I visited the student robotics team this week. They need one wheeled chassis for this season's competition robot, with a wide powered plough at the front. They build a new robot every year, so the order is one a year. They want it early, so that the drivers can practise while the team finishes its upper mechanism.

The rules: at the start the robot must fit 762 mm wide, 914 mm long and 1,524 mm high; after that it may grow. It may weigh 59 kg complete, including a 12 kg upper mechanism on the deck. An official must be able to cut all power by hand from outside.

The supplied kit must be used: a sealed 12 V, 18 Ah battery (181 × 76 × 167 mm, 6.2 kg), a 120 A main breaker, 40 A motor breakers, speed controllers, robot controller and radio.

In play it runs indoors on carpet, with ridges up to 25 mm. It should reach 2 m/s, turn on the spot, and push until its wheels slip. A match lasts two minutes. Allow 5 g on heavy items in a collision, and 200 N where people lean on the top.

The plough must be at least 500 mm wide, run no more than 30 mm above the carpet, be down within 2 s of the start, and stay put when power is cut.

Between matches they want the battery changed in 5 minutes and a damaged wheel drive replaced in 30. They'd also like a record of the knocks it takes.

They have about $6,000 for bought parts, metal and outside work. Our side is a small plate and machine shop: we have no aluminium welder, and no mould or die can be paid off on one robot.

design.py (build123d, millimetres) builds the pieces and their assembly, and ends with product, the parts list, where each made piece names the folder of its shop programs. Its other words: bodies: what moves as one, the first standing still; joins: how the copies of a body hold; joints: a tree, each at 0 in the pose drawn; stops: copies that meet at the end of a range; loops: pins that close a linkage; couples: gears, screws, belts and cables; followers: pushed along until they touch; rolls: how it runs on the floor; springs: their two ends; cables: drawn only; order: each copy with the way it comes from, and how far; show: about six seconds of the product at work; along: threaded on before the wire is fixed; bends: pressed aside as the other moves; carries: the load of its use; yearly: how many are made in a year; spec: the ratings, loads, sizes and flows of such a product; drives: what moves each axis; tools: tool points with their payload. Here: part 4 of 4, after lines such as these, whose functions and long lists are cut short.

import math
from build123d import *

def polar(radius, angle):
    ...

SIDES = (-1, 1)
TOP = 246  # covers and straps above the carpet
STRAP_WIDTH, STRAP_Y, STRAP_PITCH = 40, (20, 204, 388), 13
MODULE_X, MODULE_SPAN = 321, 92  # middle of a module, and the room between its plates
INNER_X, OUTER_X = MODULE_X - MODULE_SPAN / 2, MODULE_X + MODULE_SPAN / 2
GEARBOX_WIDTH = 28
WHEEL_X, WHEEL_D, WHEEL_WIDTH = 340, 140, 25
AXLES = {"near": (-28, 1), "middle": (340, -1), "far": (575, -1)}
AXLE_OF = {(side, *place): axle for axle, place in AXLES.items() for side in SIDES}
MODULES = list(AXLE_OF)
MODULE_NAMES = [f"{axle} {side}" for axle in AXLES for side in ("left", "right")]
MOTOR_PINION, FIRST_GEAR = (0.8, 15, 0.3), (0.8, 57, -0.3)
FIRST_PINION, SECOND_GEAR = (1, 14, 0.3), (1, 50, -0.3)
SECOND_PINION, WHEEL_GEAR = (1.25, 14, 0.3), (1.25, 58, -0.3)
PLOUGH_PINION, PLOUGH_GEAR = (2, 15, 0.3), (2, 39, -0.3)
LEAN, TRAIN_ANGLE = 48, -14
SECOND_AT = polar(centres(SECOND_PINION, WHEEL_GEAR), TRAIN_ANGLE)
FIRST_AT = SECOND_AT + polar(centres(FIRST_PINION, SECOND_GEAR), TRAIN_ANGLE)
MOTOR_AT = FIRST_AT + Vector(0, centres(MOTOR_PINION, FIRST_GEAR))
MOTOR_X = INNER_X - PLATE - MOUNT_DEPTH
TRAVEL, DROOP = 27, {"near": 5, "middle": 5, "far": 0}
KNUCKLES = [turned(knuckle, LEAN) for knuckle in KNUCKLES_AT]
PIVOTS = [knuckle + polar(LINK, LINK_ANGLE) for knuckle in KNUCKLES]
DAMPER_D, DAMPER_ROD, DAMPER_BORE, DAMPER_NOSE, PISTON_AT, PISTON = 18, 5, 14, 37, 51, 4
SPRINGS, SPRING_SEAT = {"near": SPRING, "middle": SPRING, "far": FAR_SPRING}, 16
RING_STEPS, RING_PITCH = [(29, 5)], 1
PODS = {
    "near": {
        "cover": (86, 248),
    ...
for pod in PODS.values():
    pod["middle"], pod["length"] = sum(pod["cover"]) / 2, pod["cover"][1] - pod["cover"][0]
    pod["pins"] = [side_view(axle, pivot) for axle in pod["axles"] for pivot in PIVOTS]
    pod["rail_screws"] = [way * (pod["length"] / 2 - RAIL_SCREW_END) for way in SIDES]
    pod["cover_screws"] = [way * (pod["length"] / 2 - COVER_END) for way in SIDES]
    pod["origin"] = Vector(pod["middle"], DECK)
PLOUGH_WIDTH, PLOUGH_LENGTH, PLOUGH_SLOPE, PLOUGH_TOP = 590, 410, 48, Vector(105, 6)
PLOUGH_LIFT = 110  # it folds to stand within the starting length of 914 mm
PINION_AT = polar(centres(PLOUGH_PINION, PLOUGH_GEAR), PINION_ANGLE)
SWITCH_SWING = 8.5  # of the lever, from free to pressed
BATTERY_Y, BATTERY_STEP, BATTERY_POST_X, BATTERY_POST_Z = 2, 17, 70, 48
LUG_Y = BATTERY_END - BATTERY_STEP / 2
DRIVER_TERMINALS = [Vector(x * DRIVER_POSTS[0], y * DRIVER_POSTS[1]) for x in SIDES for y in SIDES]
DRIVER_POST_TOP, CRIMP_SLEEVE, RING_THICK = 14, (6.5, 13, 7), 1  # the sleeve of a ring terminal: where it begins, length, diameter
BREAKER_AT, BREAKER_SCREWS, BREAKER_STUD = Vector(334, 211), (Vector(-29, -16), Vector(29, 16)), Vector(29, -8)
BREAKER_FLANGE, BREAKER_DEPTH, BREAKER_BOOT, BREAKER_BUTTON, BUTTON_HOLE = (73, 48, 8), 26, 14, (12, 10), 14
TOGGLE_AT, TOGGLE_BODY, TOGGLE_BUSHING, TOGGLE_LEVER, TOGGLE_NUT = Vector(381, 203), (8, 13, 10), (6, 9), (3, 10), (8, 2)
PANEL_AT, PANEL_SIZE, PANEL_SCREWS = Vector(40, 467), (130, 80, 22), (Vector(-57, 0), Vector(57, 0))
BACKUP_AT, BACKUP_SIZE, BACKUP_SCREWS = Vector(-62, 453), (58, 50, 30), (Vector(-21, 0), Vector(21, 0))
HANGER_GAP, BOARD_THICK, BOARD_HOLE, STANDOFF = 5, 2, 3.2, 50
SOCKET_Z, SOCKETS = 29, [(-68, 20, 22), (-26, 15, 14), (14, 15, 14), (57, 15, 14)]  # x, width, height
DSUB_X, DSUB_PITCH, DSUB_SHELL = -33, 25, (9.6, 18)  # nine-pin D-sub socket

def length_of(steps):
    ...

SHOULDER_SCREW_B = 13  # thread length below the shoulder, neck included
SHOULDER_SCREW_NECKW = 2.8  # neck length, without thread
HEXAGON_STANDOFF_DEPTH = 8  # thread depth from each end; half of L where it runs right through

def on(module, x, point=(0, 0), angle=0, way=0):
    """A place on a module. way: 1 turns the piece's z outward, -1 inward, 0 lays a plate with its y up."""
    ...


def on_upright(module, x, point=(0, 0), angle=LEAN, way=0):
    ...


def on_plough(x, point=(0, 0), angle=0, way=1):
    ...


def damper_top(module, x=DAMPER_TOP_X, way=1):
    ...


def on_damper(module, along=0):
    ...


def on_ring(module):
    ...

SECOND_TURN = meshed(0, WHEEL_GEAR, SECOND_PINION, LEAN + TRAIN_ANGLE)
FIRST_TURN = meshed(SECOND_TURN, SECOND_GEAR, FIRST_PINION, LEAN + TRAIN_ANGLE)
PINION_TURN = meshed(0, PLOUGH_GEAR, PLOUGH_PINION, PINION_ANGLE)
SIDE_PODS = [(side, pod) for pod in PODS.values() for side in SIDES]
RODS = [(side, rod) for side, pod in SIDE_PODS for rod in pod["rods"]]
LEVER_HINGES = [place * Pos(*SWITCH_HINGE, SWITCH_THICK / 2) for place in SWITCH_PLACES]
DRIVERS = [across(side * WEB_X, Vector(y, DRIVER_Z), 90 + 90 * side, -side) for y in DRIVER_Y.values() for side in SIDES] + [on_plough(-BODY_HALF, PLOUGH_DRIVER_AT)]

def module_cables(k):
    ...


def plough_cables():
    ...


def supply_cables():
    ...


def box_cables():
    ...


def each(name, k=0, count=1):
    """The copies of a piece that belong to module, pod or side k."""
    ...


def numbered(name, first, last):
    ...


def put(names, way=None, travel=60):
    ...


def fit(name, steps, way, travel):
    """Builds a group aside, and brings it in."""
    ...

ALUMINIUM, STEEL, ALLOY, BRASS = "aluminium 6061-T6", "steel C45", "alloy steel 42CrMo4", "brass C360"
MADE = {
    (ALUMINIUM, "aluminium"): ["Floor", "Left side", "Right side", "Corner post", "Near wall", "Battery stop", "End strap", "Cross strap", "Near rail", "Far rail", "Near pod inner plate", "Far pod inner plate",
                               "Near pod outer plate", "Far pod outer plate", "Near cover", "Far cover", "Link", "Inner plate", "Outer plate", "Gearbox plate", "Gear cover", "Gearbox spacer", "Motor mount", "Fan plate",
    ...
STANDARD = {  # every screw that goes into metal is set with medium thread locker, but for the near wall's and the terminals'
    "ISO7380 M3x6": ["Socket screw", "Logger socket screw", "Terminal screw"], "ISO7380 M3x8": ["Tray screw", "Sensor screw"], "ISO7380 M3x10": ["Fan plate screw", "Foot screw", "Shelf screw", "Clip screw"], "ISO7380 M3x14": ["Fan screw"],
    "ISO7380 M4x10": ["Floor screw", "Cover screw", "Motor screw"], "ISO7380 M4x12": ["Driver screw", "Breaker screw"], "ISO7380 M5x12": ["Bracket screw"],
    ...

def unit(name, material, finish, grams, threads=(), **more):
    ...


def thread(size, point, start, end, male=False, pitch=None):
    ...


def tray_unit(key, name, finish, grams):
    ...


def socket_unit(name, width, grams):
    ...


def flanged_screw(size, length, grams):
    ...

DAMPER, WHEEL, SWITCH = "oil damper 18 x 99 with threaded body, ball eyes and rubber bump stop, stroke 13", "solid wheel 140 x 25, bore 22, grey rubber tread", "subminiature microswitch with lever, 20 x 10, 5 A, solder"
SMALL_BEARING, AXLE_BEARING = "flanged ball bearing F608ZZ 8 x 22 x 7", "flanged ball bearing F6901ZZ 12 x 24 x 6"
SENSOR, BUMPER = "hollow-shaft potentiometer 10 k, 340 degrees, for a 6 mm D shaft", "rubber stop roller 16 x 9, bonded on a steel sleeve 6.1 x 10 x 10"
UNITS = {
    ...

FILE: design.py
    "Shaft bearing inner ring": unit(SMALL_BEARING, "bearing steel 100Cr6", "steel", 3.5),
    "Axle bearing outer ring": unit(AXLE_BEARING, "bearing steel 100Cr6", "steel", 7.7),
    "Axle bearing inner ring": unit(AXLE_BEARING, "bearing steel 100Cr6", "steel", 3.5),
    **{name: flanged_screw(5, 10, 2.4) for name in ("Tie rod screw", "Pivot screw", "Knuckle screw", "Brace screw")},
    "Post screw": flanged_screw(8, 16, 10.5),
    "First key": unit("parallel key DIN6885 A 2 x 2 x 14, steel C45", STEEL, "steel", 0.4),
    "Gear key": unit("parallel key DIN6885 A 3 x 3 x 8, steel C45", STEEL, "steel", 0.5),
    "Pinion key": unit("parallel key DIN6885 A 4 x 4 x 20, steel C45", STEEL, "steel", 2.4),
    "Shoulder screw": unit("shoulder screw 10 x 10, M8, ISO 7379, 12.9", "alloy steel 12.9", "blackened steel", 20.4, [thread(8, (0, 0), -SHOULDER_SCREW_NECKW, -SHOULDER_SCREW_B, True)]),
    "Fan": unit("axial fan 40 x 40 x 10, 12 V, 1 W, 11 m3/h", "PBT-GF30", "black plastic", 17),
    "Limit switch": unit(SWITCH, "pbt", "black plastic", 1.3),
    "Switch terminals": unit(SWITCH, "brass", "silver-plated", 0.28),
    "Switch lever": unit(SWITCH, "stainless steel 301", "stainless steel", 0.15),
    "Angle sensor": unit(SENSOR, "PBT-GF30", "black plastic", 7),
    "Sensor rotor": unit(SENSOR, "POM", "black plastic", 1),
    "Stop sleeve": unit(BUMPER, "steel", "zinc steel", 3.9),
    "Stop tyre": unit(BUMPER, "rubber", "black rubber", 1.3),
    "Battery": unit("sealed lead-acid battery 12 V 18 Ah, 181 x 76 x 167", "ABS", "#55575a plastic", 6200, [thread(5, (side * BATTERY_POST_X, LUG_Y - BATTERY_Y), BATTERY_POST_Z, BATTERY_POST_Z - 12) for side in SIDES]),
    "Battery strap": unit("hook-and-loop webbing strap 30 x 750", "fabric", "black fabric", 30),
    "Minus lug": unit("copper cable lug 6 AWG, M5, in a black boot", "copper", "black plastic", 22),
    "Plus lug": unit("copper cable lug 6 AWG, M5, in a red boot", "copper", "#c81e28 plastic", 22),
    "Battery plug": unit("keyed battery plug and socket, 2 poles, 6 AWG, 120 A (SB50 type)", "polycarbonate", "#c81e28 plastic", 90),
    "Main breaker": unit("main circuit breaker and stop switch 120 A, 12 V, manual reset", "bakelite", "black plastic", 140, [thread(4, screw, 0, BREAKER_FLANGE[2]) for screw in BREAKER_SCREWS]),
    "Backup switch": unit("miniature toggle switch, on-off, 3 A, with M6 x 0.75 bushing", "PA6", "black plastic", 5, [thread(6, (0, 0), 0, TOGGLE_BUSHING[1], True, 0.75)]),
    "Backup switch nut": unit("nut M6 x 0.75 for a toggle switch, 8 across flats, 2 thick, brass", "brass", "silver-plated", 0.5, [thread(6, (0, 0), 0, TOGGLE_NUT[1], pitch=0.75)]),
    "Breaker panel": unit("breaker panel 8-way with minus bar, 12 V: six 40 A, one 20 A, one 5 A", "PBT-GF30", "black plastic", 380, [thread(4, screw, 0, 10) for screw in PANEL_SCREWS]),
    "Speed controller": unit("motor speed controller 12 V, 40 A continuous, 100 A for 2 s, 200 A for 1 s, reversing, with fan (Victor 884 type)", "ABS", "#26262a plastic", 115, [thread(3, post, DRIVER_POST_TOP, DRIVER_POST_TOP - 7) for post in DRIVER_TERMINALS]),
    "Ring terminal": unit("insulated crimp ring terminal 10 AWG, M3", "copper", "#d9c63c plastic", 2),

    "Motor terminal": unit("insulated flag receptacle 6.3, 10 AWG", "brass", "#3f46b4 plastic", 2),
    "Robot controller": tray_unit("controller", "robot controller 12 V, 16 pulse outputs, 18 digital and 16 analogue inputs", "black plastic", 270),
    "Radio": tray_unit("radio", "radio modem 902 to 928 MHz, 9600 baud, with aerial socket", "grey plastic", 100),
    "Aerial": unit("elbow whip aerial 915 MHz with M6 bulkhead stud and coaxial lead", "ABS", "black plastic", 12, [thread(6, (0, 0), 0, -8, True)]),
    "Backup battery": unit("backup battery pack NiCd 7.2 V 0.7 Ah with fuse, in its holder", "ABS", "#2f4f9f plastic", 150, [thread(4, screw, 0, 8) for screw in BACKUP_SCREWS]),
    "Tether socket": socket_unit("keyed panel socket, 9 poles", SOCKETS[0][1], 9),
    "Sensor socket": socket_unit("keyed panel socket, 4 poles", SOCKETS[1][1], 5),
    "Logger socket": unit("D-sub socket, 9 poles, solder cups, with M3 nuts", "steel", "#d8d2a8 plastic", 7, [thread(3, (0, way * DSUB_PITCH / 2), 0, -4) for way in SIDES]),
    "Motor plug": unit("keyed in-line plug and socket on the cable, 2 poles, 50 A continuous, 120 A for 30 s", "PA6", "#e4e4d8 plastic", 18),
    "Signal plug": unit("keyed in-line plug and socket on the cable, 3 poles, 5 A", "PA6", "#e4e4d8 plastic", 4),
    "Fan plug": unit("keyed in-line plug and socket on the cable, 2 poles, 5 A", "PA6", "#e4e4d8 plastic", 4),
    "Lead plug": unit("keyed crimp plug on the cable, 3 poles, 2.5 mm pitch, 3 A (JST XH)", "PA6", "white plastic", 0.4),
    "Backup plug": unit("keyed crimp plug on the cable, 2 poles, 2.5 mm pitch, 3 A (JST XH)", "PA6", "white plastic", 0.3),
    "Supply plug": unit("keyed crimp plug on the cable, 2 poles, 3.96 mm pitch, 10 A (JST VH)", "PA6", "white plastic", 0.9),
    "Cable saddle": unit("cable tie saddle 14 x 10 with M3 insert, nylon", "PA6", "black plastic", 1.2, [thread(3, (0, 0), 0, -4.5)]),
    "Case pad": unit("self-adhesive hook-and-loop pad 80 x 38, both halves", "fabric", "black fabric", 3),
    "Side grommet": unit("rubber grommet for a 25 mm hole, 25 x 20, 6 mm panel", "rubber", "black rubber", 4, flexible=True),
    "Standoff": unit("hexagon standoff M3 x 50, female-female, 5.5 across flats, brass", "brass", "brass", 10.38, [thread(3, (0, 0), 0, HEXAGON_STANDOFF_DEPTH), thread(3, (0, 0), STANDOFF, STANDOFF - HEXAGON_STANDOFF_DEPTH)]),
    "Hanger spacer": unit("spacer sleeve 3.4 x 7 x 5, nylon", "PA6", "white plastic", 0.2),
}
pieces = {name: {"folder": name.lower().replace(" ", "_"), "material": material, "finish": finish} for (material, finish), names in MADE.items() for name in names}
pieces |= {name: {"bought": size, "finish": "stainless steel"} for size, names in STANDARD.items() for name in names} | UNITS
pieces["Preload ring"]["threads"] = [thread(DAMPER_D, (0, 0), 0, length_of(RING_STEPS), pitch=RING_PITCH)]
bodies, joins, joints, stops, loops, couples, springs, bends, drives, rolling = {"frame": ["Floor-1"]}, [], [], [], [], [], [], [], [], []
X_AXIS, ABOVE, BENEATH = [1, 0, 0], (0, 0, 1), (0, 0, -1)


def hinge(name, carrier, place, axis=X_AXIS, **more):
    joints.append({"name": name, "type": "hinge", "on": carrier, "moves": name, "at": list(place.position), "axis": axis, **more})


def couple(follower, driver, gears, names):
    couples.append({"follows": follower, "drive": driver, "ratio": -gears[1][1] / gears[0][1], "between": names})


def bearing(kind, n):
    return [f"{kind} bearing outer ring-{n}", f"{kind} bearing inner ring-{n}"]


def seat_bearing(kind, n, plate, shaft):
    outer, inner = bearing(kind, n)
    joins.extend([[outer, plate, "press"], [inner, shaft, "press"]])


def describe_module(k):
    """Bodies, joints and drive of one wheel module; gives the steps that build it on the bench."""
    module, label = MODULES[k], MODULE_NAMES[k]
    side, _, toward = module
    one, some = lambda name: f"{name}-{k + 1}", lambda name, count: each(name, k, count)
    upper, lower, upright, damper, rod, wheel, second, first, rotor = (f"{label} {part}" for part in ("upper link", "lower link", "upright", "damper", "damper rod", "wheel", "second shaft", "first shaft", "rotor"))
    links, tubes, sleeves, small, large = some("Link", 4), some("Pivot tube", 2), some("Eye sleeve", 2), some("Shaft bearing inner ring", 4), some("Axle bearing inner ring", 2)
    balls, pins, droop = some("Damper ball", 2), some("Knuckle pin", 2), DROOP[AXLE_OF[module]]
    spring = f"Far spring-{k % 2 + 1}" if AXLE_OF[module] == "far" else one("Spring")
    bodies[upper], bodies[lower] = [*links[:2], tubes[0], *sleeves], [*links[2:], tubes[1], one("Knuckle tube")]
    bodies[upright] = [*map(one, ("Inner plate", "Outer plate", "Gearbox plate", "Gear cover", "Gearbox spacer", "Motor mount", "Motor can", "Fan plate", "Fan")), *pins, *some("Knuckle screw", 4), *some("Gearbox screw", 3),
                       *some("Gearbox dowel", 2), *some("Mount dowel", 2), *some("Motor terminal", 2),
                       *some("Shaft bearing outer ring", 4), *some("Axle bearing outer ring", 2), *some("Mount screw", 3), *some("Motor screw", 2), *some("Fan plate screw", 2), *some("Fan screw", 2), balls[0]]
    bodies[damper], bodies[rod] = [one("Damper body"), one("Preload ring"), spring], [one("Damper rod"), one("Damper buffer")]
    bodies[wheel] = [*map(one, ("Axle", "Wheel gear", "Hub", "Axle sleeve")), *some("Wheel centre", 2), *some("Tyre", 2), *some("Wheel screw", 3), *large]
    bodies[second], bodies[first] = [*map(one, ("Second shaft", "Second gear", "Gear key")), *small[2:]], [*map(one, ("First shaft", "First gear", "First key")), *small[:2]]
    bodies[rotor] = [one("Motor rotor"), one("Motor pinion")]

    for j in (0, 1):
        joins.extend([a, b, "press"] for a, b in ((links[j], tubes[0]), (links[j], sleeves[j]), (links[2 + j], tubes[1]), (links[2 + j], one("Knuckle tube"))))
        seat_bearing("Shaft", 4 * k + j + 1, one(("Inner plate", "Gearbox plate")[j]), one("First shaft"))
        seat_bearing("Shaft", 4 * k + j + 3, one(("Inner plate", "Gearbox plate")[j]), one("Second shaft"))
        seat_bearing("Axle", 2 * k + j + 1, one(("Inner plate", "Outer plate")[j]), one("Axle"))
        joins.extend([pins[j], one(plate), "press"] for plate in ("Inner plate", "Outer plate"))
        joins.extend([some("Gearbox dowel", 2)[j], one(plate), "press"] for plate in ("Inner plate", "Gearbox plate"))
        joins.extend([[some("Mount dowel", 2)[j], one("Inner plate"), "press"], [some("Motor terminal", 2)[j], one("Motor can"), "press"]])
    joins.extend([one(gear), one(shaft), "press"] for gear, shaft in (("Motor pinion", "Motor rotor"), ("First gear", "First shaft"), ("Second gear", "Second shaft")))

    lifting, swing = [-toward, 0, 0], [-droop, TRAVEL - droop]
    # The spring presses the links toward the damper's droop stop, and the load on the wheel lifts them. A wheel droops only where the ground falls away
    for link, pivot in zip((upper, lower), PIVOTS):
        hinge(link, "frame", on(module, MODULE_X, pivot), lifting, range=swing, holds_by="load")
    hinge(upright, upper, on(module, MODULE_X, KNUCKLES[0]), lifting)
    seat, ring = on_damper(module, SPRING_SEAT).position, on_ring(module).position
    along = (ring - seat).normalized()
    joints.append({"name": damper, "type": "ball", "on": "frame", "moves": damper, "at": list(damper_top(module).position), "axis": list(along)})
    joints.append({"name": rod, "type": "slide", "on": damper, "moves": rod, "at": list(seat), "axis": list(along)})
    loops.append({"between": [rod, upright], "type": "ball", "at": list(on_damper(module).position), "axis": X_AXIS})
    loops.append({"between": [lower, upright], "at": list(on(module, MODULE_X, KNUCKLES[1]).position), "axis": X_AXIS})
    stops.extend({"joint": link, "at": angle, "between": [one("Damper rod"), one("Damper body")]} for link in (upper, lower) for angle in swing)
    springs.append({"copy": spring, "from": [rod, list(seat)], "to": [damper, list(ring)]})
    bends.append([one("Damper buffer"), one("Damper body")])
    hinge(wheel, upright, on(module, WHEEL_X))
    for name, x, point in ((second, INNER_X + GEARBOX_WIDTH / 2, SECOND_AT), (first, INNER_X + GEARBOX_WIDTH / 2, FIRST_AT), (rotor, MOTOR_X, MOTOR_AT)):
        hinge(name, upright, on_upright(module, x, point))
    couple(second, wheel, (SECOND_PINION, WHEEL_GEAR), [one("Second shaft"), one("Wheel gear")])
    couple(first, second, (FIRST_PINION, SECOND_GEAR), [one("First shaft"), one("Second gear")])
    couple(rotor, first, (MOTOR_PINION, FIRST_GEAR), [one("Motor pinion"), one("First gear")])
    # 56:1 at 88 %: 0.25 N m at the breaker's 40 A, 0.87 N m at stall, 19,700 rpm free. On level carpet the tyres slip first, at about 7 N m.
    # The gears run greased, and open below and behind their cover; the main breaker is pressed off, from outside, before a hand goes near
    drives.append({"joint": wheel, "by": [one("Motor can"), one("Motor rotor")], "rated": 12, "peak": 42, "speed": 2100, "brake": False})
    rolling.append([wheel, *some("Tyre", 2)])

    out, back = (side, 0, 0), (-side, 0, 0)
    way = lambda angle: (0, toward * polar(1, angle).X, polar(1, angle).Y)
    knuckle_screws = some("Knuckle screw", 4)
    return [
        put([one("Inner plate")]), put(bearing("Shaft", 4 * k + 1), out), put(bearing("Shaft", 4 * k + 3), out), put(bearing("Axle", 2 * k + 1), out),
        put(pins + some("Gearbox dowel", 2), out), put(knuckle_screws[:2], back),
        *fit(f"{second} set", [put([one("Second shaft")]), put([one("Gear key")], way(SECOND_TURN), 20), put([one("Second gear")], back)], out, 110),
        put([one("First shaft")], out, 140), put([one("First key")], way(FIRST_TURN), 20), put([one("First gear")], back), put(some("Mount dowel", 2), back),
        put([one("Axle")], out, 110), put([one("Wheel gear")], out, 110), put([one("Gear cover"), one("Gearbox spacer")], out, 110),
        *fit(f"{lower} half", [put([links[2]]), put([tubes[1], one("Knuckle tube")], out)], out, 130),
        *fit(f"{upper} half", [put([links[0]]), put([tubes[0], sleeves[0]], out)], out, 130),
        *fit(f"{label} gearbox side", [put([one("Gearbox plate")]), put(bearing("Shaft", 4 * k + 2), back), put(bearing("Shaft", 4 * k + 4), back)], out, 110),
        put(some("Gearbox screw", 3), out, 110),
        *fit(f"{label} twin wheel", [put([one("Hub")]), *[put([centre, tyre], out) for centre, tyre in zip(some("Wheel centre", 2), some("Tyre", 2))], put(some("Wheel screw", 3), out)], out, 110),
        put([one("Axle sleeve")], out),
        *fit(f"{damper} set", [put([one("Damper rod"), one("Damper body"), one("Damper buffer"), *balls]), put([spring], along, 110), put([one("Preload ring")], along, 70)], out, 110),
        put([sleeves[1]], out), put([links[1], links[3]], out),
        *fit(f"{label} outer side", [put([one("Outer plate")]), put(bearing("Axle", 2 * k + 2), back)], out, 40),
        put(knuckle_screws[2:], out),
        *fit(f"{label} motor set", [put([one("Motor can"), one("Motor rotor")]), put([one("Motor pinion")], out), put([one("Motor mount")], out), put(some("Motor screw", 2), out)], back, 60),
        put(some("Mount screw", 3), back, 120), put(some("Motor terminal", 2), back, 20),
        put([one("Fan plate")], way(LEAN), 30), put(some("Fan plate screw", 2), way(LEAN), 30), put([one("Fan")], way(LEAN), 30), put(some("Fan screw", 2), way(LEAN), 30),
    ]


def pod_steps(n):
    """Rails and posts go on the body; the plates and modules slide on the tie rods from outside."""
    side, kind = SIDES[n % 2], list(PODS)[n // 2]
    modules = [k for k in range(len(MODULES)) if MODULES[k][0] == side and list(AXLES)[k // 2] in PODS[kind]["axles"]]
    out, back, label, title = (side, 0, 0), (-side, 0, 0), f"{kind} {('left', 'right')[n % 2]} pod", kind.capitalize()
    rails, rail_screws, posts = each(f"{title} rail", n % 2, 2), each("Rail screw", n, 4), list(zip(each("Pod post", n, 3), each("Tie rod", n, 3)))
    joins.extend([post, rod, "press"] for post, rod in posts)
    of_modules = lambda name, count, part: [copy for k in modules for copy in each(name, k, count)[part]]
    inner, braces = f"{title} pod inner plate-{n % 2 + 1}", [n % 2 + 1] * len(PODS[kind]["braces"])
    joins.extend([pin, inner, "press"] for pin in of_modules("Pivot pin", 2, slice(2)))
    return [
        put([rails[0]], out), put(rail_screws[:2], out),
        *[step for j, (post, rod) in enumerate(posts, 1) for step in fit(f"{label} post {j}", [put([post]), put([rod], out, 30)], out, 60)], put(each("Post screw", n, 3), back, 30),
        *[step for j in braces for step in (put([f"Brace post-{j}"], out), put([f"Post screw-{len(RODS) + j}"], back, 30))],
        *fit(f"{label} inner side", [put([inner]), put(of_modules("Pivot pin", 2, slice(2)), out), put(of_modules("Pivot screw", 4, slice(2)), back)], out, 130),
        put(of_modules("Long spacer", 1, slice(1)) + [f"Brace screw-{j}" for j in braces], out, 120),
        *[step for k in modules for step in fit(f"{MODULE_NAMES[k]} module", describe_module(k), out, 230)],
        put(of_modules("Short spacer", 1, slice(1)), out),
        *fit(f"{label} outer side", [put(each(f"{title} pod outer plate", n % 2)), put([rails[1]], back), put(rail_screws[2:], back)], out, 60),
        put(each("Tie rod screw", n, 3) + of_modules("Pivot screw", 4, slice(2, 4)), out),
    ]


LEFT, RIGHT, NEARER, FARTHER = (-1, 0, 0), (1, 0, 0), (0, -1, 0), (0, 1, 0)
PLOUGH_FACE = (0, *tuple(polar(1, 90 - PLOUGH_SLOPE))[:2])
pinion_way = lambda turn: (0, *tuple(polar(1, PINION_TURN + turn))[:2])
order = [
    put(["Floor-1"]), put(["Left side-1", "Right side-1"], ABOVE), put(numbered("Floor screw", 1, 8), BENEATH),
    put([*each("Corner post", 0, 2), "Battery stop-1"], ABOVE, 140), put(numbered("Floor screw", 9, 12), BENEATH),
    *[step for side, way in enumerate((LEFT, RIGHT)) for step in (put(each("Side grommet", side) + each("Side grommet", side + 2), way), put(each("Plough bracket", side), way), put(each("Bracket screw", side, 4), (-way[0], 0, 0), 30),
                                                                  put(each("Stop sleeve", side) + each("Stop tyre", side), way), put(each("Stop screw", side), way))],
    *[put(each("Limit switch", j) + each("Switch terminals", j) + each("Switch lever", j), RIGHT) for j in (0, 1)],
    put(each("Switch screw", 0, 4), RIGHT), put(each("Switch washer", 0, 4), LEFT, 20), put(each("Switch nut", 0, 4), LEFT, 20),
    *[step for n in range(len(SIDE_PODS)) for step in pod_steps(n)],
    put(["Main breaker-1"], LEFT), put(each("Breaker screw", 0, 2), RIGHT),
    put(["Backup switch-1"], LEFT), put(["Backup switch nut-1"], RIGHT, 20),
    put(["End strap-1", "Left shelf-1"], ABOVE, 120), put(numbered("Strap screw", 1, 8) + each("Shelf screw", 0, 3), ABOVE, 120),
    *[step for k in range(len(DRIVERS)) for way in [(RIGHT, LEFT)[k % 2]] for step in (put(each("Speed controller", k), way), put(each("Driver screw", k, 2), way, 50))],
    put(each("Ring terminal", 0, 4), RIGHT), put(each("Terminal screw", 0, 4), RIGHT),
    *fit("plough drive", [
        put(["Cheek-1"]), put(["Cheek bush-1"], RIGHT), put(["Cheek block-1"], RIGHT), put(each("Block screw", 0, 2), LEFT),
        put(["Angle sensor-1", "Sensor rotor-1"], LEFT), put(each("Sensor screw", 0, 2), LEFT),
        put(["Gearmotor head-1", "Gearmotor can-1", "Gearmotor lid-1", "Gearmotor output-1"], LEFT, 80), put(each("Gearmotor screw", 0, 3), RIGHT),
        put(["Pinion key-1"], pinion_way(0), 10), put(["Plough pinion-1"], RIGHT), put(["Pinion screw-1"], pinion_way(180), 12),
        put(["Plough shaft-1"], RIGHT, 80), put(["Crank-1"], RIGHT), put(["Plough gear-1"], RIGHT),
        *fit("right cheek", [put(["Cheek-2"]), put(numbered("Cheek bush", 2, 3), LEFT)], RIGHT, 40),
        put(each("Block screw", 1, 2), RIGHT), put(["Cleat-1"], RIGHT), put(each("Cleat screw", 0, 2), RIGHT),
    ], ABOVE, 240),
    put(each("Foot screw", 0, 2), BENEATH), put(["Right shelf-1"], FARTHER, 140), put(numbered("Shelf screw", 4, 9), ABOVE, 120),
    *fit("plough set", [
        *fit("left arm", [put(["Plough arm-1"]), put(["Arm bush-1"], LEFT)], None, 0), put(["Plough-1"], PLOUGH_FACE),
        *fit("right arm", [put(["Plough arm-2"]), put(["Arm bush-2"], RIGHT)], [-v for v in PLOUGH_FACE], 60),
        put(["Plain lug-1", "Tapped lug-1"], [-v for v in PLOUGH_FACE]), put(each("Plough screw", 0, 8), PLOUGH_FACE),
    ], PLOUGH_FACE, 200),
    put(each("Shoulder washer", 0, 2), ABOVE, 40), put(["Shoulder screw-1"], LEFT), put(["Shoulder screw-2"], RIGHT), put(["Shoulder nut-1"], RIGHT, 20), put(["Shoulder nut-2"], LEFT, 20),
    put(each("Crank screw", 0, 2), LEFT, 45),
    put(["Backup battery-1", "Breaker panel-1", *numbered("Standoff", 5, 6)], ABOVE, 140), put(numbered("Floor screw", 13, 16) + each("Foot screw", 1, 2), BENEATH),
    put(["Battery plug-1"], ABOVE, 140), put(each("Plug screw", 0, 2), ABOVE, 140),
    *fit("controller box", [
        put(["Tray-1"]), put(["Aerial-1"], FARTHER, 20), put(["Aerial nut-1"], NEARER, 20),
        put(["Tether socket-1", *each("Sensor socket", 0, 3)], FARTHER, 20), put(each("Socket screw", 0, 8), NEARER),
        put([*each("Standoff", 0, 4), "Robot controller-1", "Radio-1"], ABOVE), put(each("Tray screw", 0, 8), BENEATH),
        put(["Patch board-1"], ABOVE), put(each("Hanger spacer", 0, 4), ABOVE),
        put(numbered("Lead plug", 1, 6)[::2], LEFT, 12), put(numbered("Lead plug", 1, 6)[1::2], RIGHT, 12), put([*numbered("Lead plug", 7, 10), "Backup plug-1", "Supply plug-1"], FARTHER, 12),
        put(each("Cross strap", 0, 2), ABOVE), put(each("Hanger screw", 0, 4), ABOVE), put(each("Cable saddle", 0, 2), BENEATH), put(each("Clip screw", 0, 2), ABOVE),
    ], ABOVE, 90),
    put(numbered("Strap screw", 9, 16), ABOVE),
    # The battery keeps its lugs, leads and half of the plug. It is changed through the near end: plug pulled, strap opened, near wall off
    *fit("battery set", [put(["Battery-1"]), put(["Minus lug-1", "Plus lug-1"], ABOVE), put(each("Lug screw", 0, 2), ABOVE)], NEARER, 200),
    {"put": ["Battery strap-1"], "in_place": "threaded"}, put(["Near wall-1"], NEARER), put(each("Wall screw", 0, 4), NEARER),
    put(each("Fan plug", 0, 6), BENEATH), put(each("Motor plug", 0, 6), BENEATH), put(["Motor plug-7", "Signal plug-1"], ABOVE),
    put(each("Near cover", 0, 2) + each("Far cover", 0, 2), ABOVE), put(each("Cover screw", 0, 16), ABOVE),
    *fit("black case", [
        put(["Case-1"]), put(["Logger board-1"], ABOVE), put(each("Logger screw", 0, 2), ABOVE),
        *fit("lid", [put(["Case lid-1"]), put(["Logger socket-1"], BENEATH), put(each("Logger socket screw", 0, 2), ABOVE)], ABOVE, 40), put(each("Lid screw", 0, 4), ABOVE), put(["Case pad-1"], BENEATH),
    ], ABOVE, 60),
]

bodies["plough"] = ["Plough-1", "Plough shaft-1", "Sensor rotor-1", "Plough gear-1", "Crank-1", "Plain lug-1", "Tapped lug-1", *each("Crank screw", 0, 2), *each("Plough screw", 0, 8), *each("Plough arm", 0, 2), *each("Arm bush", 0, 2)]
bodies["plough pinion"] = ["Gearmotor output-1", "Plough pinion-1", "Pinion key-1", "Pinion screw-1"]
bodies["down switch"], bodies["up switch"] = ["Switch lever-1"], ["Switch lever-2"]
joins += [[bush, cheek, "press"] for bush, cheek in zip(each("Cheek bush", 0, 3), ("Cheek-1", "Cheek-2", "Cheek-2"))]
joins += [[bush, arm, "press"] for bush, arm in zip(each("Arm bush", 0, 2), each("Plough arm", 0, 2))]
joins += [["Battery strap-1", held, "tie"] for held in ("Battery-1", "Floor-1")]  # it passes round both, and its hook-and-loop ends overlap
joins += [["Case pad-1", held, "glue"] for held in ("Case-1", "Far cover-1")]  # a half of the pad sticks to each
hinge("plough", "frame", on_plough(0), range=[0, PLOUGH_LIFT])
hinge("plough pinion", "frame", on_plough(0, PINION_AT))
hinge("down switch", "frame", LEVER_HINGES[0], [-1, 0, 0], range=[0, SWITCH_SWING])
hinge("up switch", "frame", LEVER_HINGES[1], range=[-SWITCH_SWING, 0])
couple("plough pinion", "plough", (PLOUGH_PINION, PLOUGH_GEAR), ["Plough pinion-1", "Plough gear-1"])
stops += [{"joint": "plough", "at": 0, "between": ["Plough-1", "Plough bracket-1"]}]
stops += [{"joint": "plough", "at": PLOUGH_LIFT, "between": [arm, tyre]} for arm, tyre in zip(each("Plough arm", 0, 2), each("Stop tyre", 0, 2))]
# 2.6:1 after the worm, which holds the plough when the power is off. The controller slows each stroke by the potentiometer's angle;
# the switches open about 9 degrees before the stops, stay pressed on their arcs, and from there allow only a creep
drives.append({"joint": "plough", "by": ["Gearmotor head-1", "Gearmotor output-1"], "rated": 22, "peak": 85, "speed": 170, "brake": False})


def suspension(**lifts):
    return {f"{axle} {side} upper link": lift for axle, lift in lifts.items() for side in ("left", "right")}


product = {
    "name": "Team 356 competition chassis: four pods, six sprung twin wheels, folding plough",
    "yearly": 1,
    "pieces": pieces,
    "bodies": bodies,
    "joins": joins,
    "joints": joints,
    "stops": stops,
    "loops": loops,
    "couples": couples,
    "followers": [{"joint": name, "between": [lever, "Plough arm-2"], "toward": 1} for name, lever in (("down switch", "Switch lever-1"), ("up switch", "Switch lever-2"))],
    "springs": springs,
    "bends": bends,
    "drives": drives,
    "rolls": {"along": [0, 1, 0], "wheels": rolling},
    "carries": [{"on": ["Cross strap-2"], "newtons": 120}],
    "tools": [{"on": "Cross strap-2", "at": [0, STRAP_Y[2], TOP], "payload_kg": 12}],  # what the 59 kg limit leaves for an upper mechanism
    # 12 V: battery, 18 Ah and 230 A for 5 s, in 6 AWG through its plug and the 120 A main breaker, which stops every drive, to the breaker panel.
    #   Each wheel motor: 40 A way, 10 AWG, its own speed controller, grommet, plug. Its fan: twin lead with a 1 A in-line fuse from that controller's supply terminals, plug, 0.1 A.
    #   A blocked motor draws about 110 A on this supply, which its controller and plug bear until the way opens. The robot controller ramps each start.
    #   Through the main breaker all six wheels together give 6 N m each for a whole match, and their slip torque for a minute.
    #   Plough gearmotor: 20 A way, which opens on a stall, 10 AWG, the controller on the left bracket, plug. Patch board and robot controller: 5 A way, 16 AWG.
    # 7.2 V, 0.7 Ah: backup battery, through its switch in the right side and the patch board to the robot controller. Radio and sockets are fed by the controller.
    # 5 V, 0.1 A: low-drop regulator on the patch board, fed through diodes from both rails, so that it outlasts a sag of the battery. It feeds the pulse buffer,
    #   the plough's potentiometer (one black lead) and the pull-ups of the two limit switches (two blue cores each; they open at the limit, as a broken lead does).
    # 3 V: coin cell of the logger, which records knocks by itself and is read through its D-sub socket after a run.
    # Pulses: controller, ribbon, patch board with a pull-down on each input and its yellow wires, one white lead to each speed controller. There are no brakes or wheel encoders.
    # The wheel controllers' ring terminals, the fan fuses and the ties that lace the harness are not drawn
    "cables": [*[lead for k in range(len(MODULES)) for lead in module_cables(k)], *plough_cables(), *supply_cables(), *box_cables()],
    "order": order,
    "show": [
        {"move": {"roll": 300}, "seconds": 1.2},
        {"move": {"plough": PLOUGH_LIFT}, "seconds": 1.3},
        {"move": {"roll": 400, **suspension(far=22)}, "seconds": 0.6},
        {"move": {"roll": 500, **suspension(far=0, middle=20)}, "seconds": 0.6},
        {"move": {"roll": 600, **suspension(middle=0, near=20)}, "seconds": 0.6},
        {"move": {"roll": 700, **suspension(near=0)}, "seconds": 0.6},
        {"move": {"roll": 0, "plough": 0}, "seconds": 1.6},
    ],
    "spec": {"size": [762, 1058, None], "grams": 46600, "volts": 12},
}
